**Background**

A company that flies pipeline, farmland and coastal patrols under contract builds its own field equipment. It needs an unmanned fixed-wing surveillance aircraft with a ground radio station, for patrols beyond the reach of small electric drones. The aircraft works from mown grass strips and travels between them by road.

**Goals**

- Patrol up to 100 km from the ground station, cruise at 130 km/h, and stay up for 8 hours when it carries only its steerable day and infrared camera.
- Carry other sensors of up to 30 kg, in a box of 250 × 140 × 140 mm. The company's sensor trays take M6 screws on a 50 × 100 mm grid, and their lens needs a clear 90 mm opening downwards.
- Get home after the failure of any one engine, battery or flight computer.
- Be rigged by two people in half an hour.

**Constraints**

- Ten aircraft a year.
- Take-off mass 130 kg at most. It burns petrol and holds 30 litres.
- At that mass: 3.8 g in flight, full rudder up to 160 km/h, and landing at 1.5 m/s of sink.
- A second means of slowing down on the ground, besides wheel brakes, for use below 110 km/h.
- Rigged, it stands in a shelter 7.5 m wide. Dismantled, no piece may exceed 4.2 × 1.8 × 1.3 m, the space in the trailer.
- Air from 0 to 40 °C, with long parking in full sun.
- Red and green navigation lights.
- The maker is a light metalwork and plastics shop. It cannot laminate composites, and ten aircraft a year do not pay for metal moulds.
- This is a middle-priced product: cost counts, but less than getting the aircraft back.

---

**What sets the sizes**

1. **Load cases.** At 3.8 g the wing lifts 130 × 9.81 × 3.8 = 4,850 N. At 160 km/h the dynamic pressure is 1,210 Pa. A landing at 1.5 m/s brings each main wheel ½ × 65 × 1.5² = 73 J.

2. **Wing area.** About 3.1 m² needs a lift coefficient of 0.5 at 130 km/h and leaves room for slow landings with flaps. The span is 6.53 m over the lights.

**Two propellers beside one body**

3. **Engines.** One engine would be lighter, but its failure ends the flight. I use two bought 120 cm³ flat twins of 8.5 kW, 900 mm apart above the wing, each driving a 686 mm pusher propeller. Ahead of the wing the pod is 380 mm wide and the blades would strike it. Behind the wing it has narrowed, and they pass it by nearly 40 mm.

4. **Tail.** Twin booms would stand behind the propellers, so one boom runs between them. A V-tail needs two panels where a fin and tailplane need three. With a lift coefficient of 1, a panel carries 1,210 Pa × 0.26 m² = 315 N. Acting 0.36 m out, that stresses its 7075 tube spar to 216 MPa at the sleeve.

**A wing that fits the trailer**

5. **Where to divide it.** A one-piece wing is too long. Two halves would fit, but their joint would carry the full 3.3 kN m at the fuselage, or about 500 MPa in a 19.5 × 45 mm joiner. I use a 1.5 m centre wing that keeps the engines, and two outer panels. Each panel lifts 1,770 N at 1.13 m from its joint: 2.0 kN m, or 304 MPa in the same 7075 joiner.

6. **Spar.** Caps of 25 × 6 mm 7075 stand 61 mm apart between centres, with 4 mm plywood webs on both sides. The worst place is at the fuselage bolts: 3.3 kN m / 61 mm / 150 mm² = 360 MPa, against a yield near 480.

7. **Skins.** Laminate shells would save about 4 kg (estimate), but the shop cannot make them. Formed ABS is soft, so plywood stiffeners bonded to both skins divide the wing panels against buckling. The 4 mm pod and boom carry the tail's 480 N over 1.54 m at about 5 MPa.

**Grass, sink and stopping**

8. **Main legs.** Each is a 12 mm 7075 leaf spring. At 2,050 N and an estimated 70 mm of travel it takes up 72 J, and the tyre takes the rest. At the edge of the gear plate, 2,050 N × 448 mm over a 148 × 12 mm section gives 260 MPa, before the sweep adds twist.

9. **Nose wheel.** It trails 150 mm behind its steering axis on a polyurethane buffer. The servo's 16 N m at a 40 mm arm gives 400 N in the rod and 20 N m at the 50 mm tiller, or 133 N sideways at the tyre. That is meant for a rolling wheel. A clutch on the servo slips at 20 N m, or 25 at the tiller, so a rut does not break the gears.

10. **Second brake.** Main-wheel discs have one servo each. A 1.2 m parachute in the tail pulls about 650 N at 110 km/h (572 Pa × 1.13 m²), on an eye bolt rated at 1,370 N.

**Torque needed and given**

Each surface's air load is taken at a third of its chord, at 160 km/h and again with a coefficient of 1.

| Surface | Needed | Rated |
|---|---|---|
| Aileron | 6.3 N m | two servos, 8 N m each |
| Flap | 6.2 N m | 8 N m |
| Ruddervator | 3.9 N m | 8 N m |

Arms and horns are both 40 mm, so the ratio is one to one. The surfaces turn in plastic bushes on a 4 mm stainless wire.

**No single failure**

11. **Electrics.** There are two batteries, alternators, autopilots and radios. A changeover board picks the autopilot that is obeyed. Left and right servos have separate buses, and each autopilot has its own pitot and static ports.

12. **Fuel and cables.** A header tank feeds both engines while the main pick-up draws air. Hoses have a grommet of their own in the rear wing frame. Wing and tail wiring ends in blind-mate plugs, so it connects as the panels slide on. The link's aerials stand on the wing tips, clear of the engines; the ground aerial stands on a folding tripod.

**Payload and balance**

13. **Bay.** A 6 mm aluminium deck stands on three posts under the hatch, with the M6 grid and a 90 mm port over a belly window.

14. **Trim.** The engines and boom pull the balance aft. With the turret alone, eight 1.1 kg steel plates in the nose bring it to an estimated 32% of the mean chord. One comes off for each 2.2 kg of payload, down to none at 17.6 kg. With 30 kg the balance moves forward to an estimated 20%; whether the tail can still raise the nose there must be worked out.

**Making ten a year**

- Shells: ABS formed over male tools and routed. The pod's sides lean 3° so that its halves leave the tool.
- Most ribs, webs and light frames: laser-cut birch plywood; where they cross, tenons or notches locate them.
- Frames that carry wing, gear, tail or parachute: laser-cut aluminium, bolted or tapped.
- Curved small parts such as nacelles and tail cuffs: nylon powder printing, without tools.
- Joiners, sockets, rims and axles: milled or turned.
- Bought: engines, propellers, servos, electronics, tyres, bearings, calipers.

**Assembly and service**

1. Bond each wing panel round its spar and ribs; bond the control surfaces and slide in the hinge wires.
2. Bolt the wing frames to the gear floor; add the other frames, electronics and keel tube.
3. Bond on the boom and the pod bottom; fit nose gear and trim plates, then the pod top.
4. Fit tank, turret, main gear, centre wing and engines.
5. Slide on the tail panels and pack the parachute; slide on the outer wings. Bolt each panel in place and screw down the hatch.

The turret comes out through the belly. The tank comes out only after centre wing, tank cover and rails.

**Check against the brief**

- 100 km link: to be tested.
- 130 km/h and 8 hours: to be tested. 22 kg of fuel gives 2.75 kg/h, which asks for a lift-to-drag ratio near 12 at cruise if the engines burn 0.5 kg/kWh and the propellers turn 70% of their power into thrust. Less fits under 130 kg; 20 kg would ask for about 13.
- 30 kg payload: missed as a useful flight. The deck carries it (at 3.8 g, half of 1,118 N acting 80 mm from the rear posts gives 86 MPa across the 87 × 6 mm left beside the port, against a yield of 130 or more), though the plywood floor under it needs a proof load, and an estimated 99 kg empty leaves 1 kg for fuel at most. Laminate shells would leave 5 kg, or 1.8 hours at most. Flying 100 km out and back takes 200 / 130 = 1.5 hours, or 4.2 kg, and the other 0.8 kg is too little for turret, harness, paint and a reserve. The buyer must choose before release: shells from an outside firm, with the cost of moulds, and more weight taken out elsewhere, or 20 kg of payload with at most 11 kg of fuel.
- Sensor box: met. The opening is 159 mm wide at the box's front corners, with 172 mm of height. Grid and port: met.
- One failure: to be tested. Battery and computer are doubled, but each pair meets on a single board; flight on one engine is unproven. Before release, the boards must be shown to keep a short on one side from the other, and climb and rudder on one engine worked out.
- Half-hour rigging: to be tested.
- 130 kg: missed with full fuel. Aircraft, eight plates and 22 kg of fuel make 129.8 kg before turret, harness and paint, so some fuel stays behind. With laminate shells, 130 − 125.8 = 4.2 kg is left for those three, which must be weighed.
- 3.8 g: spar and joiner hold on paper; skins and bonds need a proof load.
- Full rudder at 160 km/h: servo and spar hold; the soft boom's bending and twist are to be tested.
- 1.5 m/s landing: to be drop-tested.
- Slowing from 110 km/h: steady pull holds; opening shock to be tested.
- Shelter: met, 6.53 m. Trailer: met, 3.80 × 1.59 × 1.06 m for the largest piece.
- 0 to 40 °C and sun: to be tested. The aileron's outer hinge is 890 mm from the fixed one. ABS would use up 1.5 mm of float there in about 20 K, and the sun adds more. The free hinges have 4.5 mm, which 60 K takes: a surface built at 20 °C may reach 80 °C. Flap and aileron then grow 4.8 mm toward each other and the aileron 4.5 mm toward the tip, and both gaps are 5 mm. The hottest skin is still to be measured in the sun. The wing's skins are bonded to plywood and aluminium and have no float, so their buckling and creep at that heat must be calculated.
- 30 litres: met. The tank is 457 × 325 × 210 mm inside, or 30.4 litres with its rounded edges.
- Grass strips: the propellers clear the ground by 712 − 343 = 369 mm; the take-off run is to be worked out and tested.
- Lights: met, red on the left tip and green on the right. Price: not costed, and needed before release.

The 3 kg tripod also needs a weight hung on it in strong wind. Alone it resists tipping with 3 × 9.81 × 0.27 m = 8 N m, while 20 m/s on radio, mast, legs and bag gives about 28 N m (estimate). So its slider has an eye for a 15 kg sandbag, which travels with the tripod and is hung on it when more than 10 m/s is forecast. Even toward the side where the bag hangs, 160 mm inside the line between two feet, it adds 15 × 9.81 × 0.16 m = 24 N m.

Until the buyer has chosen, the model keeps the ABS shells, with no weight taken out elsewhere.

design.py (build123d, millimetres) builds the pieces and their assembly, and ends with product, the parts list, where each made piece names the folder of its shop programs. Its other words: bodies: what moves as one, the first standing still; joins: how the copies of a body hold; joints: a tree, each at 0 in the pose drawn; stops: copies that meet at the end of a range; loops: pins that close a linkage; couples: gears, screws, belts and cables; springs: their two ends; cables: drawn only; order: each copy with the way it comes from, and how far; show: about six seconds of the product at work; beside: lies by the product; carries: the load of its use; yearly: how many are made in a year; spec: the ratings, loads, sizes and flows of such a product; drives: what moves each axis; tools: tool points with their payload; balances: it walks, flies, swims or balances. Part 1 of 6:

FILE: design.py
"""Twin-engine surveillance aircraft, with its ground radio on a tripod.

x runs aft, y toward the right wing, z up. Handed pieces are drawn for the right side.
"""
import math
from functools import cache

from build123d import *


# Ratings at 130 kg: 3.8 g in flight, full rudder up to 160 km/h, landing at 1.5 m/s of sink, braking parachute below 110 km/h.
# Load: 99 kg empty, or 95 with laminate shells; turret, payload, trim plates and fuel (22 kg at most) share the rest of the 130 kg.
# Balance: with the turret alone, eight trim plates put the centre of gravity at 32% of the mean chord. One comes off for each 2.2 kg on the payload deck; 30 kg give 20%.

ALU, ALU_HARD, ALU_SHEET, GREY = "aluminium 6061-T6", "aluminium 7075-T6", "aluminium 5052-H32", "#a9b0bc paint"
AXLE_STEEL, FORK_STEEL, STAINLESS = "alloy steel 42CrMo4", "structural steel S355", "stainless steel 304"
GLUE, SEAM, MORTISE = 0.1, 0.08, 0.4  # bond line, its share at the edge of a shell, play of a tenon
PLY, THICK_PLY, WEB_PLY = 6, 9, 4
HARD_FRAME, MAIN_FRAME, NUT_PLATE = 8, 6, (16, 4)  # aluminium frames at nose leg and tail, and at wing and parachute; bonded M4 nut
BASE = (Align.CENTER, Align.CENTER, Align.MIN)
TOP = (Align.CENTER, Align.CENTER, Align.MAX)
CLEAR = {2: 2.4, 3: 3.4, 4: 4.5, 5: 5.5, 6: 6.6, 8: 9, 12: 12.5}  # clearance holes by thread
PITCH = {2: 0.4, 3: 0.5, 4: 0.7, 5: 0.8, 6: 1, 8: 1.25, 12: 1.75}
PILOT = {2.9: 2.2, 3.5: 2.7}  # pilot holes by tapping screw

SHELL = 4
POD_FROM, POD_TO, BOOM_TO, TAIL_END = 70, 1950, 3720, 3770
POD_MID = 440  # the pod's parting and widest line
DRAFT = 3  # the pod's halves leave their tools up and down, the boom's sideways
HULL = [  # x, half width, bottom, top, widest line, fullness above, fullness below
    (POD_FROM, 60, 388, 494, POD_MID, 2.1, 2.1),
    (120, 90, 364, 533, POD_MID, 2.1, 2.2),
    (220, 130, 336, 578, POD_MID, 2.2, 2.6),
    (330, 156, 319, 606, POD_MID, 2.3, 3.0),
    (470, 176, 307, 623, POD_MID, 2.5, 3.5),
    (670, 187, 301, 628, POD_MID, 2.8, 4.0),
    (900, 190, 300, 626, POD_MID, 3.2, 4.4),
    (1160, 190, 300, 619, POD_MID, 3.8, 4.5),
    (1400, 190, 300, 607, POD_MID, 4.4, 4.5),
    (1550, 182, 305, 598, POD_MID, 4.5, 4.5),
    (1700, 146, 335, 592, POD_MID, 4.5, 4.2),
    (1830, 106, 377, 590, POD_MID, 4.5, 3.6),
    (POD_TO, 84, 397, 589, POD_MID, 4.5, 3.2),
    (2250, 73, 408, 579, 458, 4.5, 3.4),
    (2650, 63, 420, 563, 477, 4.5, 3.8),
    (3100, 55, 437, 546, 491, 4.5, 4.2),
    (3300, 54, 444, 552, 497, 4.5, 4.4),
    (3550, 54, 448, 557, 502, 4.5, 4.5),
    (BOOM_TO, 51, 451, 556, 503, 4.5, 4.5),
]
NOSE_TIP, NOSE_Z, PITOT_LENGTH, PITOT_STEM = 24, 437, 54, 30
PITOTS = [(NOSE_TIP, NOSE_Z), (48, 470)]  # x and z of each autopilot's probe
TAPE, POD_TAPE, BOOM_TAPE, NOSE_TAPE, BAND = 0.8, 40, 30, 14, 120  # glass behind the seams: thickness, widths, reach from the leading edge
HATCH_FROM, HATCH_TO, HATCH_Z, HATCH_TILT, HATCH_WALL, HATCH_GAP = 430, 1040, 618, 2, 2, 0.1  # its rim lies in one plane
BAY_FROM, BAY_TO, BAY_HALF, BAY_CORNER = 478, 1016, 104, 30  # the opening under the hatch
HATCH_INSERT, HATCH_SCREWS = 5.6, [(464, 0), (670, -92), (670, 92), (900, -115), (900, 115), (1028, 0)]
TANK_BAY, TANK_COVER, TANK_COVER_SCREWS = (1057, 1543, 530), (1044, 1562, 500), (1070, 1225, 1380, 1535)  # from, to and lower edge of the opening and of its cover
STATIC_X, STATIC_Z, STATIC_D = (940, 970), 400, 6.2  # each autopilot has a port on both flanks, where the pod is straight

# Wing. The origin of a panel is on the hinge line at its root; its underside is flat
CENTRE_SPAN, JOINT_GAP, DIHEDRAL = 750, 1.5, 1
HINGE_X, WING_Z, HINGE_R = 1570, 585, 18
SKIN, SKIN_END = 2.5, -10.5
PANEL, KINK, TIP_SPAN = 2300, 1970, 198
WING = [(0, 412, 55), (KINK, 325, 36), (PANEL, 204, 19)]  # y, chord ahead of the hinge, bulge of the upper side
WING_AFT = (140, 91)  # chord behind the hinge at the root and at the tip
WING_TIP = (135, 30, 0.4)  # chord ahead of and behind the hinge, share of the thickness
CHIN = 0.2  # share of the chord over which the underside curls up to the nose
DROOP = 7.4  # of the control surfaces' middle plane
SPAR_X, SPAR_FOOT, SPAR_DEPTH, CAP = -225, SKIN + GLUE - HINGE_R, (67, 46), 6
REAR_SPAR = -36  # its front face
STIFFENERS, CENTRE_STIFFENERS = (-295, -122), (-305, -152, -96, 40)  # webs that keep both skins from buckling, at 3.8 g and in the sun
STIFFENER_FOOT, STIFFENER_RIM, WINDOW_PITCH, SERVO_ROOM = 8, 12, 110, 22  # strip that runs on under the ribs; wood round the windows; height of the arch over a servo
WING_RIBS = [3, 450, 895, 1400, KINK, PANEL]
HINGES = [8, 455, 900, 1405, 1975, 2295]
FLAP, AILERON = (2, 897.5), (902.5, 2295)  # the gaps at their ends leave room to grow
HORNS = [250, 1200, 1850]
CONTROL_WALL, BLUNT, ARM_T, WIRE, BUSH_OD, BUSH_STANDOFF = 1.5, 1, 4, 4, 5.5, 2.85
HINGE_FLOAT = 4.5  # each surface is located at one hinge; at the others it grows and shrinks with the heat, over 60 K
HORN_FROM, HORN_TO, HORN_TAB, HORN_ANGLE = 5, 29, 20, 25
CRANK, PUSHROD, BALL_OFFSET = 40, 136, 9  # parallelogram of every servo link
SERVO_LIFT = 2  # of a wing servo's axis above the hinge line
TRAY, TRAY_AT, TRAY_LAP = (136, 96), (-120, 30), 10  # servo hatch, from its horn's plane
COVER_AT, COVER_D, COVER_HOLE, COVER_SCREW = (-150, 1320), 120, 88, 52
JOINER, JOINER_REACH, SLEEVE, SLEEVE_WALL = (19.5, 45), 380, (25, 50), 2.3
SPAR_W = SLEEVE[0] + 2 * (WEB_PLY + GLUE)
LOCK_Y = 200  # joiner bolts, from the wing joint
DOWEL_AT, DOWEL_D, PLUG_AT, PLUG_D, DUCT_AT, DUCT_D = (-110, 8), 12, (-180, 20), 22, (-180, 18), 26
SADDLE_Y, WING_BLOCK = 100, (30, 50, 30)
WING_BUSH, PYLON_BUSH = (16 - 2 * GLUE, 28, 3), (10, 20, 1.5)  # shank, flange and its thickness: the bolts clamp these, and no wood or plastic
WING_BOLTS_X = (SPAR_X - (SPAR_W + WING_BLOCK[0]) / 2, REAR_SPAR - WING_BLOCK[0] / 2)
ROD_AERIAL_AT, ROD_AERIAL, STUB_AERIAL_AT, STUB_AERIAL = (-16, 2390), 145, (-100, 2448, 16), 65

# V-tail
TAIL_X, TAIL_APEX, TAIL_ANGLE, TAIL_ROOT = 3580, 490, 40, 104
TAIL_PANEL, TAIL_TIP_SPAN, TAIL_R, TAIL_SKIN, TAIL_SKIN_END = 790, 45, 12, 2, -7.5
TAIL = [(0, 300, 20.5), (TAIL_PANEL, 140, 10.5)]
TAIL_AFT = (120, 100)
TAIL_RIBS, TAIL_HINGES, RUDDERVATOR = [3, 400, TAIL_PANEL], [8, 405, 785], (-1, 787)
TAIL_SPAR_X, TAIL_SPAR_D, TAIL_REAR_SPAR, TAIL_DOWEL_X, TAIL_DOWEL_D = -90, 20, -24, -255, 8
SOCKET_FROM, SOCKET_TO, SOCKET_W, SOCKET_T, SOCKET_LOCK = 17, 48, 36, 30, 34
SOCKET_BORE, TAIL_SLEEVE_FROM, TAIL_SLEEVE_TO = 25, 18, 100  # a sleeve carries the socket on through boom and cuff
TAIL_PLUG_X, TAIL_PLUG_D = -222, 16

# Engines. The origin of an engine is the middle of its mounting face
ENGINE_X, ENGINE_Y, ENGINE_Z = 1588, 450, 712
MOUNT_PITCH, ISOLATOR_H, PYLON_Y, FIREWALL, FIREWALL_T = 80, 20, 52, (-80, 54), 5  # the firewall from and to, about the thrust line
HUB_FACE, PROP_D, PROP_HUB, PROP_PCD, PROP_PITCH = 192, 686, 26, 29, 508
PROP_ANGLES = (-26, 80)
CYLINDER_X, STAGGER, HEAD_Y, HEAD_H, SILENCER_Y, SILENCER_Z, SILENCER = 72, 6, 106, 32, 74, 46, (122, 50, 38)
CARB_X, THROTTLE_Z, THROTTLE_BRACKET, IGNITION = 98, 62, 50, (50, 56, 22)
NACELLE = [(1402, 20, 668), (1420, 44, 706), (1455, 62, 750), (1505, 69, 781), (1566, 70, 792)]  # x, half width, top

# Landing gear
MAIN_X, MAIN_Y, MAIN_R, NOSE_X, NOSE_R = 1595, 548, 90, 405, 75
LEG_T, LEG_TOP, LEG_X, LEG_SLOPE, LEG_OUT, LEG_ROOT, LEG_TOE = 12, 299, 1395, 14, 494, 3, 35
LEG_BEND_R = 10 * LEG_T  # as tight as hard plate bears
LEG_PLAN = [
    (LEG_ROOT, 1352, 1438),
    (40, 1348, 1442),
    (110, 1332, 1486),
    (200, 1384, 1516),
    (300, 1446, 1548),
    (400, 1508, 1588),
    (LEG_OUT - LEG_T / 2, MAIN_X - LEG_TOE, MAIN_X + LEG_TOE),
]
LEG_BOLTS = [(x, y) for x in (-26, 26) for y in (22, 62)]
STEER_X, STRUT_D, STRUT_WALL, STRUT_RAKE, STRUT_TOP = 255, 20, 4, 45, 436
STEER_BLOCK_Z, STEER_BLOCK, STEER_LEAN, TILLER, STEER_LOCK = 350, (48, 60, 70), -15, 50, 30
LINK_TRAVEL, BUFFER, BUFFER_Z, BUFFER_PRELOAD = 12, (40, 40, 23), 58, 2  # the nose leg trails on a buffer: diameter, length and stud, height over the pivot
FORK_T, FORK_GAP, FORK_REACH, FORK_W = 4, 60, 85, 44
RIM_D, RIM_FLANGE, RIM_HALF, RIM_WEB, RIM_PCD = 80, 92, 22, 16, 50
DISC_D, DISC_T, CARRIER_T, CALIPER_R, BRAKE_EXIT = 110, 3, 21, 50, (1295, 118)

# Inside the fuselage
FRAMES = [(223, HARD_FRAME), (434, PLY), (1052, MAIN_FRAME), (1547, MAIN_FRAME), (POD_TO - 4.5, THICK_PLY), (2700, PLY), (3455, 12), (3467, HARD_FRAME),
          (3514, MAIN_FRAME), (BOOM_TO - 4, 4)]  # front face, thickness
KEEL_Z, KEEL_D = 497, 50
FLOOR_Z, FLOOR_T, FLOOR_W, BAY_Z = 314, 12, 210, 350
BAY_TOP = BAY_Z + THICK_PLY
GEAR_PLATE, GEAR_SCREWS = (140, 200), [(x, y) for x in (-58, 58) for y in (-30, 30)]  # its screws are reached from below, beside the legs
TANK, TANK_R, TANK_WALL, TANK_PAD, TANK_STRAPS, TANK_NECK = (464, 332, 217), 35, 3.5, 3, (1170, 1482), (-50, 38)
RAIL, CLEAT, CLEAT_SCREWS = (20, 30), (15, 20), {"frame": (58, 96), "floor": (40, 78)}
HEADER, HEADER_Z, HEADER_EARS, CLUNK, CLUNK_X = (100, 70, 80), 420, 42, (20, 26), 1490
TRIM, TRIM_COUNT, TRIM_Z, TRIM_STUDS, TRIM_STUD = (150, 95, 10), 8, 503, 45, 100
TURRET_X, TURRET_D, PAN_TOP, BALL_Z, BALL_D, BALL_W = 150, 116, 440, 296, 108, 72
TURRET_PLATE_T, TURRET_DAMPER, TURRET_MOUNTS = 4, (10, 10), [(x, y) for x in (-33, 33) for y in (-39, 39)]
TURRET_SHELF = PAN_TOP + TURRET_PLATE_T + TURRET_DAMPER[1]
CHUTE_Z, CHUTE_D, CHUTE_PLUG, CHUTE_SPRING = 500, 80, 25, 40
RELEASE, RELEASE_PIN, RELEASE_STROKE, RELEASE_AT, RELEASE_EAR = (12, 60), 5, 7, 15, 13  # section and length, pin, its distance from the boom's end
BATTERY, BATTERY_AT, STRAP = (150, 130, 72), (535, 68), (25, 1.5)
POWER_BOARD, POWER_AT, SWITCH_BOARD, SWITCH_AT, BOARD_T, BOARD_LIFT, BOARD_EDGE = (180, 120), (725, -92), (100, 100), (815, 112), 1.6, 6, 5
BOARD_PROPS = [(-4, y) for y in (-24, 24)]  # behind the power board's fuses
SIDES = (("left", -1), ("right", 1))
PORT_PAIRS = {"battery": (-78, 14), "charge": (-70, 52), "thermistor": (-55, 52), "avionics": (-35, 52), "switch": (-15, 52), "radio": (2, 52), "brake": (19, 52), "tail": (36, 52),
              "wing": (77, 25), "engine": (77, 9)}
POWER_PORTS = {**{f"{side} {name}": (x, way * y) for name, (x, y) in PORT_PAIRS.items() for side, way in SIDES},
               "fuel": (-78, 0), "steering": (53, -52), "turret": (70, -52), "latch": (53, 52), "payload": (70, 52)}
SWITCH_PORTS = {"left avionics": (-2, -42), "right avionics": (26, -42), "left autopilot": (-36, -21), "right autopilot": (-36, 21)}
DECK, DECK_AT, RADIO, RADIO_AT, AUTOPILOT, BRAKE_SERVO_AT = (120, 130), (690, 90), (90, 56, 22), (922, 128), (94, 44, 28), (1000, 72)
REGULATOR, REGULATOR_AT, REGULATOR_EARS = (44, 80, 24), (92, 524), 46
PAYLOAD_DECK, PAYLOAD_X, PAYLOAD_GRID, PAYLOAD_POST, PAYLOAD_POSTS = (300, 180, 6), 795, (50, 100), (20, 85, 18), [(660, 0), (925, -78), (925, 78)]
WELL_X, WELL_D, WELL_DECK = 865, 110, 90  # a payload looks down through deck, floor and a window in the belly

# Servos as sold
SERVO, SERVO_UP, SERVO_AXIS, SERVO_EARS, SERVO_HOLES, SERVO_ARM = (66, 30, 56), 15, 16.5, (86, 4), (76, 18), 21
MINI, MINI_UP, MINI_AXIS, MINI_EARS, MINI_HOLES = (36, 15, 30), 8, 9, (48, 2), 42

# Ground radio and tripod
TRIPOD_AT, TRIPOD_TURN, TRIPOD_R = (3345, -2890), 71, 540
MAST_D, MAST_FROM, MAST_TO, SLIDER_Z, SPIDER_Z = 40, 95, 1060, 490, 115
TRIPOD_LEG_D, LEG_PIVOT_R, BRACE_PIVOT_R, BRACE_AT = 28, 51, 38, 385
SOCKET_Z, HEAD_Z, RADIO_Z, RADIO_BOX, RADIO_OFFSET, RADIO_TURN, WHIP = 835, 1108, 1135, (92, 110, 188), -22, 28, 195


# ---------------------------------------------------------------- Curves and outer bodies


def sin(angle):
    return math.sin(math.radians(angle))


def cos(angle):
    return math.cos(math.radians(angle))


def tan(angle):
    return math.tan(math.radians(angle))


def spaced(first, last, count):
    return [first + (last - first) * k / (count - 1) for k in range(count)]


def faired(rows, x):
    """The row at x, on a fair curve that passes through the given rows and never overshoots them."""
    rates = [[(v - u) / (b[0] - a[0]) for u, v in zip(a, b)] for a, b in zip(rows, rows[1:])]
    slopes = [rates[0], *([2 * p * q / (p + q) if p * q > 0 else 0 for p, q in zip(a, b)] for a, b in zip(rates, rates[1:])), rates[-1]]
    slopes[0] = [1.5 * p - 0.5 * q for p, q in zip(rates[0], slopes[1])]
    k = min(max(sum(row[0] <= x for row in rows) - 1, 0), len(rows) - 2)
    h = rows[k + 1][0] - rows[k][0]
    t = (x - rows[k][0]) / h
    return [(1 + 2 * t) * (1 - t) ** 2 * a + t * (1 - t) ** 2 * h * p + t * t * (3 - 2 * t) * b + t * t * (t - 1) * h * q
            for a, b, p, q in zip(rows[k], rows[k + 1], slopes[k], slopes[k + 1])]


def curve(points):
    return Edge.make_spline([Vector(p) for p in points], parameters=list(range(len(points))))


def ring(*runs):
    """A closed wire: each run is a corner or a list of points on a curve, and straight lines join them."""
    runs = [[Vector(p) for p in run] if isinstance(run, list) else [Vector(run)] for run in runs]
    edges = []
    for run, after in zip(runs, runs[1:] + runs[:1]):
        if len(run) > 1:
            edges.append(curve(run))
        if (run[-1] - after[0]).length > 1e-5:
            edges.append(Edge.make_line(run[-1], after[0]))
    return Wire(edges)


def oval(angle, power):
    """A point of the unit superellipse."""
    reach = (abs(cos(angle)) ** power + abs(sin(angle)) ** power) ** (-1 / power)
    return reach * cos(angle), reach * sin(angle)


def hull_outside(x, angle):
    """The fuselage's surface at station x; angle 0 is the right side and 90 the top."""
    _, half, bottom, top, mid, above, below = faired(HULL, x)
    high, power = (top - mid, above) if sin(angle) >= 0 else (mid - bottom, below)
    u, v = oval(angle, power)
    sides, ridge = (tan(DRAFT) * min(max(1 - beyond / 250, 0), 1) ** 2 for beyond in (x - POD_TO, POD_TO - x))
    return Vector(x, u * (half - sides * high * abs(v)), mid + v * (high - ridge * half * abs(u)))


def hull_normal(x, angle):
    along, around = hull_outside(x + 0.5, angle) - hull_outside(x - 0.5, angle), hull_outside(x, angle + 0.01) - hull_outside(x, angle - 0.01)
    return around.cross(along).normalized()


def hull_point(x, angle, inset=0):
    """The same, inset square to the surface but kept in the station's plane."""
    normal = hull_normal(x, angle)
    across = Vector(0, normal.Y * (abs(cos(angle)) > 1e-9), normal.Z * (abs(sin(angle)) > 1e-9))
    return hull_outside(x, angle) - across * (inset / across.length ** 2)


def hull_arch(x, start, inset=0, sweep=180):
    return [hull_point(x, angle, inset) for angle in spaced(start, start + sweep, 25)]


def hull_spot(x, y, top=True, inset=0):
    """A place on the top or the belly, with z along the outward normal."""
    low, high = 0, 180
    for _ in range(30):
        angle = (low + high) / 2
        low, high = (angle, high) if hull_outside(x, angle if top else -angle).Y > y else (low, angle)
    angle = angle if top else -angle
    normal = hull_normal(x, angle)
    return Plane(hull_outside(x, angle) - normal * inset, z_dir=normal).location


def flank_spot(x, z):
    """A place on the right side, with z along the outward normal."""
    low, high = -90, 90
    for _ in range(30):
        angle = (low + high) / 2
        low, high = (angle, high) if hull_outside(x, angle).Z < z else (low, angle)
    return Plane(hull_outside(x, angle), z_dir=hull_normal(x, angle)).location


def hull_loft(first, last, section):
    """Lofted bay by bay, from row to row."""
    ends = [first, *(row[0] for row in HULL if first < row[0] < last), last]
    bays = [Solid.make_loft([section(x) for x in spaced(a, b, 5)]) for a, b in zip(ends, ends[1:])]
    return bays[0].fuse(*bays[1:], glue=True)


@cache
def hull_shell(first, last, start, outer=0, inner=SHELL, sweep=180):
    return hull_loft(first, last, lambda x: ring(hull_arch(x, start, outer, sweep), hull_arch(x, start, inner, sweep)[::-1]))


def hull_section(x, thickness=0, inset=SHELL + GLUE):
    """The outline that fits inside the shells over a frame's thickness, in the plane x = 0."""
    def tightest(angle):
        point = min((hull_point(at, angle, inset) for at in (x, x + thickness)), key=lambda p: math.hypot(p.Y, p.Z - faired(HULL, x)[4]))
        return Vector(0, point.Y, point.Z)
    return ring(*([tightest(angle) for angle in spaced(start, start + 180, 25)] for start in ((0, 180) if x < POD_TO else (-90, 90))))


def foil_point(nose, bulge, heel, u, inset=0):
    """The upper side of an aerofoil, from the leading edge (u = 0) to the hinge line (u = 1), where it is heel high."""
    point = Vector(-nose * (1 - u * u), 0, 2.6 * bulge * u * (1 - u * u) + heel * u * u)
    return point + Vector(2.6 * bulge * (1 - 3 * u * u) + 2 * heel * u, 0, -2 * nose * u).normalized() * inset


def foil_top(nose, bulge, heel, inset=0):
    return [foil_point(nose, bulge, heel, t * (0.35 + 0.65 * t), inset) for t in spaced(0, 1, 19)]


def foil_chin(nose, inset=0):
    """The underside of the wing, from the leading edge to where it becomes flat."""
    def point(u):
        on = Vector(-nose + CHIN * nose * u * u, 0, -HINGE_R * (1.5 * u - 0.5 * u ** 3))
        return on + Vector(1.5 * HINGE_R * (1 - u * u), 0, 2 * CHIN * nose * u).normalized() * inset
    return [point(t * (0.35 + 0.65 * t)) for t in spaced(0, 1, 13)]


def tapered(rows, y, side):
    """One side of the section at y, on straight lines between the rows."""
    a, b = next((pair for pair in zip(rows, rows[1:]) if y <= pair[1][0]), rows[-2:])
    t = (y - a[0]) / (b[0] - a[0])
    return [p + (q - p) * t + Vector(0, y, 0) for p, q in zip(side(*a[1:]), side(*b[1:]))]


def wing_top(y, inset=0):
    return tapered(WING, y, lambda nose, bulge: foil_top(nose, bulge, HINGE_R, inset))


def wing_chin(y, inset=0):
    return tapered(WING, y, lambda nose, bulge: foil_chin(nose, inset))


def tail_top(y, inset=0):
    return tapered(TAIL, y, lambda nose, bulge: foil_top(nose, bulge, TAIL_R, inset))


def flipped(points):
    return [Vector(p.X, p.Y, -p.Z) for p in points]


def on_curve(points, x):
    """The point of a section's side at x."""
    edge, low, high = curve(points), 0, 1
    for _ in range(24):
        middle = (low + high) / 2
        low, high = (middle, high) if (edge @ middle).X < x else (low, middle)
    return edge @ low


def aft_chord(y, tail=False):
    (root, tip), span = (TAIL_AFT, TAIL_PANEL) if tail else (WING_AFT, PANEL)
    return root + (tip - root) * y / span


def control_side(y, inset=0, tail=False):
    """Half a control surface: its round nose as three points, and the point where its sides would meet."""
    radius, chord = TAIL_R if tail else HINGE_R, aft_chord(y, tail)
    wedge = math.degrees(math.asin((radius - BLUNT) / chord))
    nose = [Vector((radius - inset) * cos(a), y, (radius - inset) * sin(a)) for a in spaced(180, 90 - wedge, 3)]
    return nose, Vector((radius - inset) / sin(wedge), y, 0)


def spanwise(rows):
    """Stations close enough together for a twisted skin."""
    return [spaced(a[0], b[0], round((b[0] - a[0]) / 200) + 3) for a, b in zip(rows, rows[1:])]


def lofted(rows, section):
    bays = [Solid.make_loft([section(y) for y in bay]) for bay in spanwise(rows)]
    return bays[0].fuse(*bays[1:]) if bays[1:] else bays[0]


def left_hand(part):
    with BuildPart() as twin:
        add(part)
        mirror(about=Plane.XZ, mode=Mode.REPLACE)
    return twin.part


def mirrored(place):
    """The same place on the left side; its own y axis is turned round."""
    plane = Plane(place)
    return Plane(*(Vector(v.X, -v.Y, v.Z) for v in (plane.origin, plane.x_dir, plane.z_dir))).location


def both_flanks(stations, z):
    """Left and right at each station."""
    return [spot for x in stations for spot in (mirrored(flank_spot(x, z)), flank_spot(x, z))]


def holed(sketch, holes):
    """A cut-out pattern: the faces of a sketch, and round holes (x, y, d)."""
    with BuildSketch() as pattern:
        if sketch:
            add(sketch)
        for x, y, d in holes:
            with Locations((x, y)):
                Circle(d / 2)
    return pattern.sketch


# ---------------------------------------------------------------- Fuselage shells

SADDLE = (HINGE_X - WING[0][1] - 1, HINGE_X + WING_AFT[0] + 1, WING_Z - 0.5)  # from, to, floor
HATCH_PLANE = Pos(HATCH_FROM, 0, HATCH_Z) * Rot(0, HATCH_TILT, 0)
OVERLAY = HATCH_GAP + HATCH_WALL  # hatch and tank cover stand this far off the pod
GNSS_SPOTS = [hull_spot(400, 0), hull_spot(1100, 0, inset=-OVERLAY)]
SWITCH_SPOTS = [Plane(hull_outside(x, 15), z_dir=hull_normal(x, 15)).location for x in (900, 940)]  # on the right side
FILLER_SPOT, BREATHER_SPOT, FILLER_D, BREATHER_D = flank_spot(1690, 480), hull_spot(1090, 135, top=False), 10.5, 6.2  # of the tank
MASTER_SPOTS, MASTER_D = [Plane(hull_outside(x, 15), z_dir=hull_normal(x, 15)).location for x in (720, 770, 820)], 20  # two master switches and the charging socket
VENT_SPOTS = [hull_spot(x, -45, inset=-OVERLAY) for x in (1080, 1140)]  # the tank's vent loops up between them
SCREW_SPOTS = [hull_spot(x, y) for x, y in HATCH_SCREWS]
COVER_SPOTS = both_flanks(TANK_COVER_SCREWS, (TANK_BAY[2] + TANK_COVER[2]) / 2)
STATIC_SPOTS = both_flanks(STATIC_X, STATIC_Z)
TAIL_FRAME = Pos(TAIL_X, 0, TAIL_APEX) * Rot(TAIL_ANGLE, 0, 0)  # y along the right tail panel
BELLY_SPOT = hull_spot(3380, 22, top=False)  # tail camera, in the right half
BOOM_HOLES = [  # place, with z outward, and diameter
    (TAIL_FRAME * Pos(TAIL_SPAR_X, 72, 0) * Rot(-90, 0, 0), SOCKET_BORE + 1),
    (TAIL_FRAME * Pos(TAIL_PLUG_X, 72, 0) * Rot(-90, 0, 0), 12),
    (TAIL_FRAME * Pos(TAIL_SPAR_X, SOCKET_LOCK, -46) * Rot(180, 0, 0), 11),
]
BELLY_HOLE = 8.2


def bay_opening():
    with BuildSketch() as outline:
        with Locations((BAY_TO, 0)):
            Ellipse(BAY_TO - BAY_FROM, BAY_HALF)
        split(bisect_by=Plane.YZ.offset(BAY_TO), keep=Keep.BOTTOM)
        fillet(outline.vertices().group_by(Axis.X)[-1], BAY_CORNER)
    return outline.sketch


def belly_openings():
    with BuildSketch() as openings:  # turret, window, nose leg, gear plate, brake cables; their gaps drain and air the pod
        with Locations((WELL_X, 0)):
            Circle(WELL_D / 2 + GLUE)
        with Locations((TURRET_X, 0)):
            Circle(TURRET_D / 2 + 3)
        with Locations((STEER_X, 0)):
            Circle(19)
        with Locations((LEG_X, 0)):
            RectangleRounded(GEAR_PLATE[0] + 2, GEAR_PLATE[1] + 2, 9)
        with Locations(*[(BRAKE_EXIT[0], way * BRAKE_EXIT[1]) for way in (-1, 1)]):
            Circle(7)
    return openings.sketch


def cut_across(first, last, floor):
    with BuildPart() as cut:
        with Locations((first, 0, floor)):
            Box(last - first, 500, 150, align=(Align.MIN, Align.CENTER, Align.MIN))
    return cut.part


def make_pod_top():
    with BuildPart() as shell:
        add(hull_shell(POD_FROM + SEAM, POD_TO - SEAM, 0))
        split(bisect_by=Plane.XY.offset(POD_MID + SEAM))
        extrude(bay_opening(), amount=2 * WING_Z, mode=Mode.SUBTRACT)
        for opening in (SADDLE, TANK_BAY):
            add(cut_across(*opening), mode=Mode.SUBTRACT)
        for spots, d in ((SCREW_SPOTS + COVER_SPOTS, HATCH_INSERT), (GNSS_SPOTS[:1], 10.5), (SWITCH_SPOTS, 6.2), (MASTER_SPOTS, MASTER_D + 0.5), ([FILLER_SPOT], FILLER_D)):
            with Locations(*spots):
                Cylinder(d / 2, 4 * SHELL, mode=Mode.SUBTRACT)
    return shell.part


def make_tank_cover():
    """Closes the pod's back ahead of the wing and its flanks under it."""
    first, last, edge = TANK_COVER
    with BuildPart() as cover:
        add(hull_shell(first, last, 10, -OVERLAY, -HATCH_GAP, 160))
        split(bisect_by=Plane.XY.offset(edge))
        add(cut_across(*SADDLE), mode=Mode.SUBTRACT)
        for spots, d in ((COVER_SPOTS, CLEAR[4]), (GNSS_SPOTS[1:], 10.5), (VENT_SPOTS, BREATHER_D)):
            with Locations(*spots):
                Cylinder(d / 2, 4 * SHELL, mode=Mode.SUBTRACT)
    return cover.part


def make_pod_bottom():
    with BuildPart() as shell:
        add(hull_shell(POD_FROM + SEAM, POD_TO - SEAM, 180))
        split(bisect_by=Plane.XY.offset(POD_MID - SEAM), keep=Keep.BOTTOM)
        extrude(belly_openings(), amount=POD_MID, dir=(0, 0, 1), mode=Mode.SUBTRACT)
        for spots, d in (([BREATHER_SPOT], BREATHER_D), (STATIC_SPOTS, STATIC_D)):
            with Locations(*spots):
                Cylinder(d / 2, 4 * SHELL, mode=Mode.SUBTRACT)
    return shell.part


@cache
def boom_shell():
    with BuildPart() as shell:
        add(hull_shell(POD_TO + SEAM, BOOM_TO - SEAM, -90))
        split(bisect_by=Plane.ZX.offset(SEAM))
        for place, d in BOOM_HOLES:
            with Locations(place):
                Cylinder(d / 2, 50, mode=Mode.SUBTRACT)
    return shell.part


def make_boom_right():
    with BuildPart() as shell:
        add(boom_shell())
        with Locations(BELLY_SPOT):
            Cylinder(BELLY_HOLE / 2, 50, mode=Mode.SUBTRACT)
    return shell.part


def make_boom_left():
    return left_hand(boom_shell())


def make_belly_window():
    return tube(WELL_D, None, SHELL)


def seam_tape(first, last, middle, width):
    """Behind the seam at that angle, half on each shell."""
    def section(x):
        reach = math.degrees(width / 2 / (hull_point(x, middle + 1) - hull_point(x, middle)).length * math.radians(1))
        outer, inner = ([[hull_point(x, middle + way * angle, inset) for angle in spaced(0, reach, 5)] for way in (-1, 1)] for inset in (SHELL + GLUE, SHELL + GLUE + TAPE))
        return ring(outer[0][::-1], outer[1], inner[1][::-1], inner[0])
    with BuildPart() as tape:
        add(hull_loft(first, last, section))
    return tape.part


@cache
def pod_tape_right():
    return seam_tape(sum(FRAMES[0]) + GLUE, POD_TO - BAND / 2 - GLUE, 0, POD_TAPE)


def boom_tape(middle):
    return seam_tape(POD_TO + BAND / 2 + GLUE, FRAMES[6][0] - GLUE, middle, BOOM_TAPE)


BAND_INSET = SHELL + 2 * GLUE


def joint_band():
    """Laps pod and boom all round."""
    def core(inset):
        return hull_loft(POD_TO - BAND / 2, POD_TO + BAND / 2, lambda x: ring(*(hull_arch(x, start, inset, 90) for start in (0, 90, 180, 270))))
    with BuildPart() as band:
        add(core(BAND_INSET))
        add(core(BAND_INSET + TAPE), mode=Mode.SUBTRACT)
    return band.part


def make_hatch():
    """Drawn on the plane of its rim."""
    with BuildPart() as hatch:
        add(HATCH_PLANE.inverse() * hull_shell(HATCH_FROM - 60, HATCH_TO + 20, 30, -OVERLAY, -HATCH_GAP, 120))
        split(bisect_by=Plane.XY)
        split(bisect_by=Plane.YZ.offset(HATCH_TO - HATCH_FROM), keep=Keep.BOTTOM)
        split(bisect_by=Plane.YZ)
        with Locations(*[HATCH_PLANE.inverse() * spot for spot in SCREW_SPOTS]):
            Cylinder(CLEAR[4] / 2, 4 * SHELL, mode=Mode.SUBTRACT)
    return hatch.part


def hull_cap(x, tip, tip_z, shares):
    """A dome that closes the fuselage's end at x, through sections (share of the length, share of the size)."""
    centre = Vector(0, 0, tip_z)
    def section(along, size):
        return ring(*([centre + (Vector(0, p.Y, p.Z) - centre) * size + Vector(x + (tip - x) * along, 0, 0) for p in hull_arch(x, start)] for start in (0, 180)))
    return Solid.make_loft([section(*share) for share in shares])


PITOT_SPOTS = [Pos(x, 0, z) * Rot(0, -90, 0) for x, z in PITOTS]


def make_nose_cone():
    with BuildPart() as cone:
        add(hull_cap(POD_FROM, NOSE_TIP, NOSE_Z, [(0, 1), (0.3, 0.84), (0.6, 0.63), (0.85, 0.38), (1, 0.12)]))
        add(hull_cap(POD_FROM, NOSE_TIP + 12, NOSE_Z, [(0, 0.88), (0.35, 0.73), (0.7, 0.54), (1, 0.3)]), mode=Mode.SUBTRACT)
        with Locations(PITOT_SPOTS[1]):
            Cylinder(6.5, POD_FROM - PITOTS[1][0] - 2, align=TOP)
        with Locations(*PITOT_SPOTS):
            Cylinder(4.1, 2 * (POD_FROM - NOSE_TIP), mode=Mode.SUBTRACT)
    return cone.part


# ---------------------------------------------------------------- Wing and tail skins

CENTRE_EDGE = Vector(WING_AFT[0], 0, SKIN - HINGE_R)  # where the upper skin lands on the lower
CHORD_PLANE = Pos(-WING[0][1], 0, 0.1) * Rot(0, math.degrees(math.atan2(-CENTRE_EDGE.Z, WING[0][1] + WING_AFT[0])), 0)
PYLON_SLOT = (1462 - HINGE_X, ENGINE_X - ISOLATOR_H - HINGE_X)  # from, to
HARNESS_AT, FUEL_AT, NACELLE_DUCT = (-124, 14), (-78, 6), 24  # each engine's harness and hose have their own bay, rib holes and duct
NACELLE_DUCTS, BOLT_ACCESS = (HARNESS_AT[0], -68), 19  # the latter: patched holes over the wing bolts


def tray_openings():
    with BuildSketch() as openings:  # servo hatches, joiner bolt
        with Locations(*[(TRAY_AT[0], y + TRAY_AT[1]) for y in HORNS]):
            RectangleRounded(TRAY[0] + 1, TRAY[1] + 1, 6.5)
        with Locations((SPAR_X, LOCK_Y)):
            Circle(8)
    return openings.sketch


def centre_top_openings():
    def along_chord(x):
        return (CHORD_PLANE.inverse() * Pos(on_curve(wing_top(0), x))).position.X
    with BuildSketch() as openings:
        with Locations(*[(0, side * ENGINE_Y) for side in (-1, 1)]):
            with Locations(*[(sum(map(along_chord, PYLON_SLOT)) / 2, side * PYLON_Y) for side in (-1, 1)]):
                SlotCenterToCenter(PYLON_SLOT[1] - PYLON_SLOT[0] + 3, PLY + 1)
            with Locations(*[(along_chord(x), 0) for x in NACELLE_DUCTS]):
                Circle(NACELLE_DUCT / 2)
        with Locations(*[(along_chord(x), side * SADDLE_Y) for x in WING_BOLTS_X for side in (-1, 1)]):
            Circle(BOLT_ACCESS / 2)
    return openings.sketch


def centre_bottom_openings():
    bolts = [(x, side * SADDLE_Y, WING_BUSH[0] + 2 * GLUE) for x in WING_BOLTS_X for side in (-1, 1)]
    locks = [(SPAR_X, side * (CENTRE_SPAN - LOCK_Y), 16) for side in (-1, 1)]
    with BuildSketch() as ducts:
        with Locations(*[(x, 0) for x in (DUCT_AT[0], *NACELLE_DUCTS)]):
            SlotOverall(70, 28, rotation=90)
    return holed(ducts.sketch, [*bolts, *locks])


def centre_top(inset=0):
    """The centre wing's upper side, and where its straight run to the trailing edge ends."""
    top = wing_top(0, inset)
    slope = (CENTRE_EDGE - Vector(0, 0, HINGE_R)).normalized()
    return top, top[-1] + slope * ((CENTRE_EDGE.Z - top[-1].Z) / slope.Z)


def make_centre_top_skin():
    """Drawn on the chord plane, which is its parting."""
    (outer, edge), (inner, land) = centre_top(), centre_top(SKIN)
    with BuildPart() as skin:
        extrude(Face(CHORD_PLANE.inverse() * ring(outer, edge, land, inner[::-1])), amount=CENTRE_SPAN, both=True)
        split(bisect_by=Plane.XY.offset(SEAM / 2))
        split(bisect_by=Plane.YZ.offset(WING[0][1] + WING_AFT[0] - 6), keep=Keep.BOTTOM)
        extrude(centre_top_openings(), amount=100, mode=Mode.SUBTRACT)
    return skin.part


def lower_section(y, end):
    outer, inner = wing_chin(y), wing_chin(y, SKIN)
    return ring(outer, (end, y, -HINGE_R), (end, y, SKIN - HINGE_R), inner[::-1])


def make_centre_bottom_skin():
    with BuildPart() as skin:
        extrude(Face(lower_section(0, WING_AFT[0])), amount=CENTRE_SPAN, both=True)
        split(bisect_by=Plane.XY.offset(-SEAM), keep=Keep.BOTTOM)
        extrude(centre_bottom_openings(), amount=2 * HINGE_R, both=True, mode=Mode.SUBTRACT)
    return skin.part


@cache
def make_top_skin_right():
    with BuildPart() as skin:
        add(lofted(WING, lambda y: ring(wing_top(y), wing_top(y, SKIN)[::-1])))
        for trim in (Plane.YZ.offset(SKIN_END), Plane.YX.offset(-SEAM), Plane.ZX.offset(PANEL - SEAM)):
            split(bisect_by=trim, keep=Keep.BOTTOM)
        extrude(holed(None, [(*COVER_AT, COVER_HOLE)]), amount=100, mode=Mode.SUBTRACT)
        with Locations(*cover_screw_spots()):
            Cylinder(CLEAR[4] / 2, 4 * SKIN, mode=Mode.SUBTRACT)
    return skin.part


def make_top_skin_left():
    return left_hand(make_top_skin_right())


@cache
def make_bottom_skin_right():
    with BuildPart() as skin:
        add(Solid.make_loft([lower_section(row[0], SKIN_END) for row in WING], ruled=True))
        for trim in (Plane.XY.offset(-SEAM), Plane.ZX.offset(PANEL - SEAM)):
            split(bisect_by=trim, keep=Keep.BOTTOM)
        extrude(tray_openings(), amount=2 * HINGE_R, both=True, mode=Mode.SUBTRACT)
    return skin.part


def make_bottom_skin_left():
    return left_hand(make_bottom_skin_right())


def nose_tape_section(y):
    """Round the inside of the leading edge."""
    def lap(side, inset):
        edge, low, high = curve(side(y, inset)), 0, 1
        for _ in range(20):
            middle = (low + high) / 2
            low, high = (middle, high) if (edge @ middle - edge @ 0).length < 1.5 * NOSE_TAPE and (edge @ middle - edge @ 0).X < NOSE_TAPE else (low, middle)
        return [edge @ t for t in spaced(0, low, 9)]
    outer, inner = SKIN + GLUE, SKIN + GLUE + TAPE
    return ring(lap(wing_chin, outer)[::-1], lap(wing_top, outer), lap(wing_top, inner)[::-1], lap(wing_chin, inner))


@cache
def nose_tape_right():
    with BuildPart() as tape:
        add(lofted([(PLY + 1,), (KINK,), (PANEL - PLY,)], nose_tape_section))
    return tape.part


def centre_nose_tape():
    with BuildPart() as tape:
        extrude(Face(nose_tape_section(0)), amount=CENTRE_SPAN - PLY - 1, both=True)
    return tape.part


@cache
def make_tail_skin_a():
    """Upper skin of the right tail panel, lower skin of the left."""
    with BuildPart() as skin:
        add(lofted(TAIL, lambda y: ring(tail_top(y), tail_top(y, TAIL_SKIN)[::-1])))
        for trim in (Plane.YZ.offset(TAIL_SKIN_END), Plane.YX.offset(-SEAM), Plane.ZX.offset(TAIL_PANEL - SEAM)):
            split(bisect_by=trim, keep=Keep.BOTTOM)
    return skin.part


def make_tail_skin_b():
    return left_hand(make_tail_skin_a())


def control_slots(span, tail=False):
    radius, hinges, horns = (TAIL_R, TAIL_HINGES, []) if tail else (HINGE_R, HINGES, HORNS)
    with BuildSketch() as slots:
        with Locations(*[(-radius, y) for y in hinges if span[0] - HINGE_FLOAT < y < span[1] + HINGE_FLOAT]):
            SlotOverall(2 * radius - 5, ARM_T + 2 * HINGE_FLOAT)
        for y in horns:
            if span[0] < y < span[1]:
                with Locations(((HORN_FROM + HORN_TO) / 2, y)):
                    SlotCenterToCenter(HORN_TO - HORN_FROM, ARM_T + 2 * GLUE)
    return slots.sketch


@cache
def control_shell(span, tail=False):
    """Half a control surface; its trailing edge is trimmed to a bonding land. Turned over, it serves the other side."""
    def section(y):
        (outer, _), (inner, land), chord = control_side(y, 0, tail), control_side(y, CONTROL_WALL, tail), aft_chord(y, tail)
        corners = [outer[2], (chord, y, BLUNT), (chord, y, 0), land, inner[2]]
        return Wire([Edge.make_three_point_arc(*outer), *(Edge.make_line(a, b) for a, b in zip(corners, corners[1:])),
                     Edge.make_three_point_arc(*inner[::-1]), Edge.make_line(inner[0], outer[0])])
    with BuildPart() as shell:
        add(lofted([(span[0] + SEAM,), (span[1],)], section))
        split(bisect_by=Plane.XY.offset(SEAM))
        extrude(control_slots(span, tail), amount=2 * HINGE_R, both=True, mode=Mode.SUBTRACT)
    return shell.part


def make_flap_shell_a():
    return control_shell(FLAP)


def make_flap_shell_b():
    return left_hand(control_shell(FLAP))


def make_aileron_shell_a():
    return control_shell(AILERON)


def make_aileron_shell_b():
    return left_hand(control_shell(AILERON))


def make_ruddervator_shell_a():
    return control_shell(RUDDERVATOR, True)


def make_ruddervator_shell_b():
    return left_hand(control_shell(RUDDERVATOR, True))


def cover_screw_spots():
    x, spots = COVER_AT[0], []
    for y in (COVER_AT[1] - COVER_SCREW, COVER_AT[1] + COVER_SCREW):
        at = on_curve(wing_top(y), x)
        normal = (on_curve(wing_top(y), x + 2) - on_curve(wing_top(y), x - 2)).cross(on_curve(wing_top(y + 5), x) - at)
        spots.append(Plane(at, z_dir=normal).location)
    return spots


@cache
def make_cover_right():
    """Round inspection cover on the upper skin."""
    with BuildPart() as cover:
        add(Solid.make_loft([ring(wing_top(y, -1.3), wing_top(y, -0.1)[::-1]) for y in spaced(COVER_AT[1] - COVER_D, COVER_AT[1] + COVER_D, 4)]))
        extrude(holed(None, [(*COVER_AT, COVER_D)]), amount=100, mode=Mode.INTERSECT)
        with Locations(*cover_screw_spots()):
            Cylinder(CLEAR[4] / 2, 4 * SKIN, mode=Mode.SUBTRACT)
    return cover.part


def make_cover_left():
    return left_hand(make_cover_right())


def tip_section(along, inset=0):
    """The wing tip, from the panel's end (0) to the light (1)."""
    nose, aft, y = WING[-1][1], aft_chord(PANEL), PANEL + TIP_SPAN * along
    ahead, behind = 1 + (WING_TIP[0] / nose - 1) * along, 1 + (WING_TIP[1] / aft - 1) * along ** 2
    thick = 1 + (WING_TIP[2] - 1) * along ** 1.5
    top, chin = ([Vector(p.X * ahead, y, p.Z * thick - math.copysign(inset, p.Z) * (1 - thick) * min(abs(p.Z) / 5, 1)) for p in side(PANEL, inset)] for side in (wing_top, wing_chin))
    heel, edge_z = Vector(top[-1].X, y, chin[-1].Z), -aft * behind * sin(DROOP) * thick
    if inset:
        return ring(top, heel, chin[::-1])
    return ring(top, (aft * behind, y, edge_z + BLUNT), (aft * behind, y, edge_z - BLUNT), heel, chin[::-1])


LIGHT_SPOT = Pos(25 - WING_TIP[0], PANEL + TIP_SPAN, 1) * Rot(-90, 0, 0)


def wing_tip():
    with BuildPart() as tip:
        add(Solid.make_loft([tip_section(t) for t in spaced(0, 1, 7)]))
        with BuildPart(mode=Mode.SUBTRACT):
            add(Solid.make_loft([tip_section(t, SKIN) for t in spaced(0, 0.97, 7)]))
            extrude(Face(tip_section(0, SKIN)), amount=PLY / 2 + GLUE, dir=(0, 1, 0))  # seat of the tip rib
            split(bisect_by=Plane.YZ.offset(REAR_SPAR + WEB_PLY + GLUE), keep=Keep.BOTTOM)
        with Locations(LIGHT_SPOT):
            Hole(3.1, 12)  # stem of the navigation light
    return tip.part


def make_wing_tip_right():
    with BuildPart() as tip:
        add(wing_tip())
        with Locations(STUB_AERIAL_AT):
            Cylinder(7, 8, align=TOP)
            Cylinder(7.2, 10, align=BASE, mode=Mode.SUBTRACT)
            Hole(4.1, 12)
    return tip.part


ROD_AERIAL_Z = 14


def make_wing_tip_left():
    with BuildPart() as tip:
        add(wing_tip())
        with Locations((*ROD_AERIAL_AT, ROD_AERIAL_Z)):
            Cylinder(8, 20, align=BASE, mode=Mode.SUBTRACT)
            Hole(4.1, 20)
        with Locations(Pos(*ROD_AERIAL_AT, -2) * Rot(0, -90, 0)):
            Cylinder(2.5, 25, align=BASE, mode=Mode.SUBTRACT)  # feed cable
        mirror(about=Plane.XZ, mode=Mode.REPLACE)
    return tip.part


def make_tail_tip():
    def section(along):
        chord, thick, y = 1 - 0.3 * along ** 2, math.sqrt(1 - 0.85 * along ** 2), TAIL_PANEL + TAIL_TIP_SPAN * along
        top = [Vector(p.X * chord, y, p.Z * thick) for p in tail_top(TAIL_PANEL)]
        return ring(top, (TAIL_AFT[1] * (1 - 0.1 * along ** 2), y, BLUNT), (TAIL_AFT[1] * (1 - 0.1 * along ** 2), y, -BLUNT), flipped(top)[::-1])
    inner = tail_top(TAIL_PANEL, TAIL_SKIN)
    with BuildPart() as tip:
        add(Solid.make_loft([section(t) for t in spaced(0, 1, 6)]))
        with BuildPart(mode=Mode.SUBTRACT):  # socket for the end rib
            extrude(Face(ring(inner, flipped(inner)[::-1])), amount=PLY / 2 + GLUE, dir=(0, 1, 0))
            split(bisect_by=Plane.YZ.offset(TAIL_REAR_SPAR + WEB_PLY + GLUE), keep=Keep.BOTTOM)
    return tip.part


@cache
def make_tail_cuff_right():
    """Fairing between boom and tail panel; it houses the servo's arm and takes the panel's dowel and plug."""
    top = tail_top(0)
    boom = hull_loft(TAIL_X - 340, TAIL_X + 40, lambda x: ring(hull_arch(x, -90, -GLUE)))
    with BuildPart() as cuff:
        extrude(Face(ring(top, flipped(top)[::-1])).moved(Pos(0, -0.5, 0)), amount=TAIL_ROOT - 45, dir=(0, -1, 0))
        split(bisect_by=Plane.YZ.offset(-TAIL_R - 4), keep=Keep.BOTTOM)
        add((TAIL_FRAME * Pos(0, TAIL_ROOT, 0)).inverse() * boom, mode=Mode.SUBTRACT)
        with Locations((-PUSHROD - 16.5, 0, 0)):
            Box(90, 2 * 27, 33, mode=Mode.SUBTRACT)
        with Locations((-PUSHROD, 0, 0)):
            Box(42, 2 * 26, 40, align=TOP, mode=Mode.SUBTRACT)
        with Locations(Rot(-90, 0, 0)):
            for x, d, depth in ((TAIL_SPAR_X, SOCKET_BORE + 2 * GLUE, 70), (TAIL_DOWEL_X, TAIL_DOWEL_D + 0.3, 24), (TAIL_PLUG_X, 12, 70), (TAIL_PLUG_X, TAIL_PLUG_D + 2 * GLUE, 18)):
                with Locations((x, 0, 0)):
                    Hole(d / 2, depth)
    return cuff.part


def make_tail_cuff_left():
    return left_hand(make_tail_cuff_right())


NACELLE_WALL, NACELLE_SCREW, NACELLE_SEAT = 2, (1495, 695), 6


def make_nacelle():
    """Drawn about the engine's centre plane."""
    def section(x, inset):
        _, half, top = faired(NACELLE, x)
        rise = (faired(NACELLE, x + 1)[2] - top, faired(NACELLE, x + 1)[1] - half)
        high, wide = top - WING_Z - inset * math.hypot(1, rise[0]), half - inset * math.hypot(1, rise[1])
        power = 2.5 + 5.5 * min((x - NACELLE[0][0]) / 130, 1)
        return ring([Vector(x, wide * u, WING_Z + high * v) for u, v in (oval(a, power) for a in spaced(0, 180, 37))])
    first, last = NACELLE[0][0], NACELLE[-1][0]
    wing = wing_top(0, -0.3)
    with BuildPart() as nacelle:
        add(Solid.make_loft([section(x, 0) for x in spaced(first, last, 21)]))
        add(Solid.make_loft([section(x, NACELLE_WALL) for x in spaced(first + 8, last + 1, 20)]), mode=Mode.SUBTRACT)
        for side in (-1, 1):
            with Locations(Pos(NACELLE_SCREW[0], side * (PYLON_Y + PLY / 2), NACELLE_SCREW[1]) * Rot(-90 * side, 0, 0)):
                Cylinder(7, 13.5, align=BASE)
                Cylinder(CLEAR[4] / 2, 16, align=BASE, mode=Mode.SUBTRACT)
                with Locations((0, 0, NACELLE_SEAT)):
                    Cylinder(4, 16, align=BASE, mode=Mode.SUBTRACT)
        extrude(Face(Pos(HINGE_X, 0, WING_Z + HINGE_R) * ring(wing, (0, 0, -40), (wing[0].X, 0, -40))), amount=100, both=True, mode=Mode.SUBTRACT)
    return nacelle.part


# ---------------------------------------------------------------- Wing structure

RIB_PLANE = Plane((0, 0, 0), x_dir=(1, 0, 0), z_dir=(0, -1, 0))  # sketch x is x, sketch y is z
FRAME_PLANE = Plane.YZ
UNDER = SKIN + GLUE - HINGE_R  # where ribs and spars stand on the lower skin


def flat(points):
    return [Vector(p.X, p.Z, 0) for p in points]


def spar_top(y):
    return SPAR_FOOT + SPAR_DEPTH[0] + (SPAR_DEPTH[1] - SPAR_DEPTH[0]) * y / KINK


def spar_notch(top):
    """Ribs drop over the spar from above."""
    with BuildSketch() as notch:
        with Locations((SPAR_X, top + GLUE / 2)):
            Rectangle(SPAR_W + GLUE, top - SPAR_FOOT + 2, align=(Align.CENTER, Align.MAX))
    return notch.sketch


def web_notches(stations, height=STIFFENER_FOOT):
    """Stiffeners and the centre wing's rear spar come into the ribs from below."""
    with BuildSketch() as notches:
        with Locations(*[(x, UNDER - 1) for x in stations]):
            Rectangle(WEB_PLY + GLUE, height + 1, align=(Align.CENTER, Align.MIN))
    return notches.sketch


def servo_pattern(mini=False, hole=4):
    """Window and screw holes for a servo whose axis is at the origin."""
    case, axis = (MINI, MINI_AXIS) if mini else (SERVO, SERVO_AXIS)
    with BuildSketch() as pattern:
        with Locations((axis - case[0] / 2, 0)):
            Rectangle(case[0] + 0.5, case[1] + 0.5)
        with Locations(*ear_holes(mini)):
            Circle(hole / 2)
    return pattern.sketch


def ear_holes(mini=False):
    if mini:
        return [(MINI_AXIS - MINI[0] / 2 + way * MINI_HOLES / 2, 0) for way in (-1, 1)]
    return [(SERVO_AXIS - SERVO[0] / 2 + a * SERVO_HOLES[0] / 2, b * SERVO_HOLES[1] / 2) for a in (-1, 1) for b in (-1, 1)]


JOINT_HOLES = [(*DOWEL_AT, DOWEL_D + 0.2), (*PLUG_AT, PLUG_D + 0.2), (-340, 14, 34)]

TIP_DUCT, NOSE_STIFFENER_TO = (-150, 3), 2  # the front stiffener ends at the middle rib


def wing_rib(k):
    y = WING_RIBS[k]
    top, chin = (flat(side(min(y + PLY / 2, PANEL), SKIN + GLUE)) for side in (wing_top, wing_chin))
    nose = top[0].X
    holes = JOINT_HOLES if k == 0 else [(*TIP_DUCT, 16)] if y == PANEL else [(*DUCT_AT, DUCT_D)] + [(-268, 14, 30)] * (y < KINK)
    with BuildPart() as rib:
        with BuildSketch(RIB_PLANE):
            add(Face(ring(top, (top[-1].X, UNDER), chin[::-1])))
            split(bisect_by=Plane.YZ.offset(REAR_SPAR), keep=Keep.BOTTOM)
            if 0 < k < len(WING_RIBS) - 1:
                split(bisect_by=Plane.YZ.offset(nose + NOSE_TAPE + 2))
                add(web_notches(STIFFENERS[k >= NOSE_STIFFENER_TO:]), mode=Mode.SUBTRACT)
            add(holed(spar_notch(spar_top(y - PLY / 2)) if y <= KINK else None, holes), mode=Mode.SUBTRACT)
        extrude(amount=PLY / 2, both=True)
    return rib.part


def make_root_rib():
    return wing_rib(0)


def make_inner_rib():
    return wing_rib(1)


def make_middle_rib():
    return wing_rib(2)


def make_outer_rib():
    return wing_rib(3)


def make_kink_rib():
    return wing_rib(4)


def make_tip_rib():
    return wing_rib(5)


CENTRE_REAR_SPAR_H = 30  # under the ribs; between them it reaches the upper skin
PYLON_LEDGE, PYLON_NOSE, PYLON_TOP = 23, 90, 150
FIREWALL_BOLTS = [(-56, z) for z in (-54, -18, 18)]  # through each cheek and its pylon, from the engine's origin


def centre_rib(holes, pylon=False, end=False):
    (top, land), chin = centre_top(SKIN + 1.5 * GLUE), flat(wing_chin(0, SKIN + GLUE))
    front, back = PYLON_SLOT[0], PYLON_SLOT[1]
    with BuildPart() as rib:
        with BuildSketch(RIB_PLANE):
            add(Face(ring(flat(top), (land.X - 2, UNDER), chin[::-1])))
            split(bisect_by=Plane.YZ.offset(WING_AFT[0] - 40), keep=Keep.BOTTOM)
            if pylon:
                wall = back - 2 * FIREWALL_T - 0.5
                Polygon((front, 0), (back, 0), (back, PYLON_LEDGE), (wall, PYLON_LEDGE), (wall, PYLON_TOP), (wall - 35, PYLON_TOP), (front, PYLON_NOSE), align=None)
            if not end:
                split(bisect_by=Plane.YZ.offset(top[0].X + NOSE_TAPE + 2))
                add(web_notches(CENTRE_STIFFENERS), mode=Mode.SUBTRACT)
            add(web_notches([REAR_SPAR + WEB_PLY / 2], CENTRE_REAR_SPAR_H), mode=Mode.SUBTRACT)
            add(holed(spar_notch(spar_top(0)), holes), mode=Mode.SUBTRACT)
        extrude(amount=PLY / 2, both=True)
    return rib.part


CENTRE_HOLES = [(*DUCT_AT, DUCT_D + 6), (*HARNESS_AT, 24), (*FUEL_AT, 14), JOINT_HOLES[2]]


def make_centre_rib():
    return centre_rib(CENTRE_HOLES)


def make_centre_end_rib():
    return centre_rib([(*DOWEL_AT, DOWEL_D + 0.4), *JOINT_HOLES[1:]], end=True)


def make_pylon_rib():
    bolts = [(*NACELLE_SCREW, CLEAR[4]), *((ENGINE_X + x, ENGINE_Z + z, PYLON_BUSH[0] + GLUE) for x, z in FIREWALL_BOLTS)]
    return centre_rib([*CENTRE_HOLES, *((x - HINGE_X, z - WING_Z - HINGE_R, d) for x, z, d in bolts)], pylon=True)


def spar_cap(first, last, bolts=()):
    with BuildPart() as cap:
        with BuildSketch():
            with Locations((0, (first + last) / 2)):
                Rectangle(SLEEVE[0], last - first)
            if bolts:
                with Locations(*[(0, y) for y in bolts]):
                    Circle(CLEAR[6] / 2, mode=Mode.SUBTRACT)
        extrude(amount=CAP)
    return cap.part


def make_top_cap():
    return spar_cap(0, KINK + PLY / 2)


def make_bottom_cap():
    return spar_cap(0, KINK + PLY / 2, [LOCK_Y])


def make_centre_top_cap():
    return spar_cap(-CENTRE_SPAN, CENTRE_SPAN)


def make_centre_bottom_cap():
    return spar_cap(-CENTRE_SPAN, CENTRE_SPAN, [LOCK_Y - CENTRE_SPAN, CENTRE_SPAN - LOCK_Y])


def web(corners, slots=(), slot_height=0):
    with BuildPart() as plate:
        with BuildSketch(FRAME_PLANE):
            Polygon(*corners, align=None)
            if slots:
                with Locations(*[(y, 0) for y in slots]):
                    Rectangle(ARM_T + GLUE, slot_height + GLUE, mode=Mode.SUBTRACT)
        extrude(amount=WEB_PLY / 2, both=True)
    return plate.part


WEB_X = [SPAR_X + way * (SPAR_W - WEB_PLY) / 2 for way in (-1, 1)]
CENTRE_RIBS = [("Centre rib", SADDLE_Y + WING_BLOCK[1] / 2 + PLY / 2 + GLUE), ("Pylon rib", ENGINE_Y - PYLON_Y), ("Pylon rib", ENGINE_Y + PYLON_Y), ("Centre end rib", CENTRE_SPAN - PLY / 2)]
CENTRE_STATIONS = sorted(way * y for _, y in CENTRE_RIBS for way in (-1, 1))


def spar_web(x, ribs, station):
    """It laps both caps and reaches both skins; the ribs cross it in notches. station gives the wing's section at each y."""
    def skin(y):
        return y, min(on_curve(wing_top(station(y), SKIN + GLUE), x + way * WEB_PLY / 2).Z for way in (-1, 1))
    half, top = PLY / 2 + GLUE / 2, []
    for a, b in zip(ribs, ribs[1:]):
        top += [(a + half, spar_top(station(a)) - GLUE), *(skin(y) for y in spaced(a + half, b - half, 3 if station(b) else 2)), (b - half, spar_top(station(b)) - GLUE)]
    first, last = ribs[0] - PLY / 2, ribs[-1] + PLY / 2
    return web([(first, SPAR_FOOT), (last, SPAR_FOOT), (last, top[-1][1]), *top[::-1], (first, top[0][1])])


def panel_web(x):
    return spar_web(x, WING_RIBS[:-1], lambda y: y)


def make_spar_web():
    return panel_web(WEB_X[0])


def make_aft_web():
    return panel_web(WEB_X[1])


def centre_web(x):
    return spar_web(x, CENTRE_STATIONS, lambda y: 0)


def make_centre_web():
    return centre_web(WEB_X[0])


def make_centre_aft_web():
    return centre_web(WEB_X[1])


def skin_top(x, y=None):
    """How high a web at x stands under the upper skin: of a panel at y, or of the centre wing."""
    def under(at):
        if at < 0:
            return on_curve(wing_top(y or 0, SKIN + GLUE), at).Z
        (*_, heel), land = centre_top(SKIN + GLUE)
        return heel.Z + (land.Z - heel.Z) * (at - heel.X) / (land.X - heel.X)
    return min(under(x + way * WEB_PLY / 2) for way in (-1, 1))


def comb_outline(first, last, ribs, top, foot):
    """From skin to skin between the ribs, and foot high under them."""
    ends = [first, *(y + way * (PLY + GLUE) / 2 for y in ribs for way in (-1, 1)), last]
    bays = [(a, b) for a, b in zip(ends[::2], ends[1::2]) if b > a]
    ridge = [corner for a, b in bays for corner in ((a, UNDER + foot - GLUE), *((y, top(y)) for y in spaced(a, b, 3)), (b, UNDER + foot - GLUE))]
    ridge = [(first, UNDER + foot - GLUE)] * (bays[0][0] > first) + ridge + [(last, UNDER + foot - GLUE)] * (bays[-1][1] < last)
    with BuildSketch() as outline:
        Polygon((first, UNDER), (last, UNDER), *ridge[::-1], align=None)
    return outline.sketch
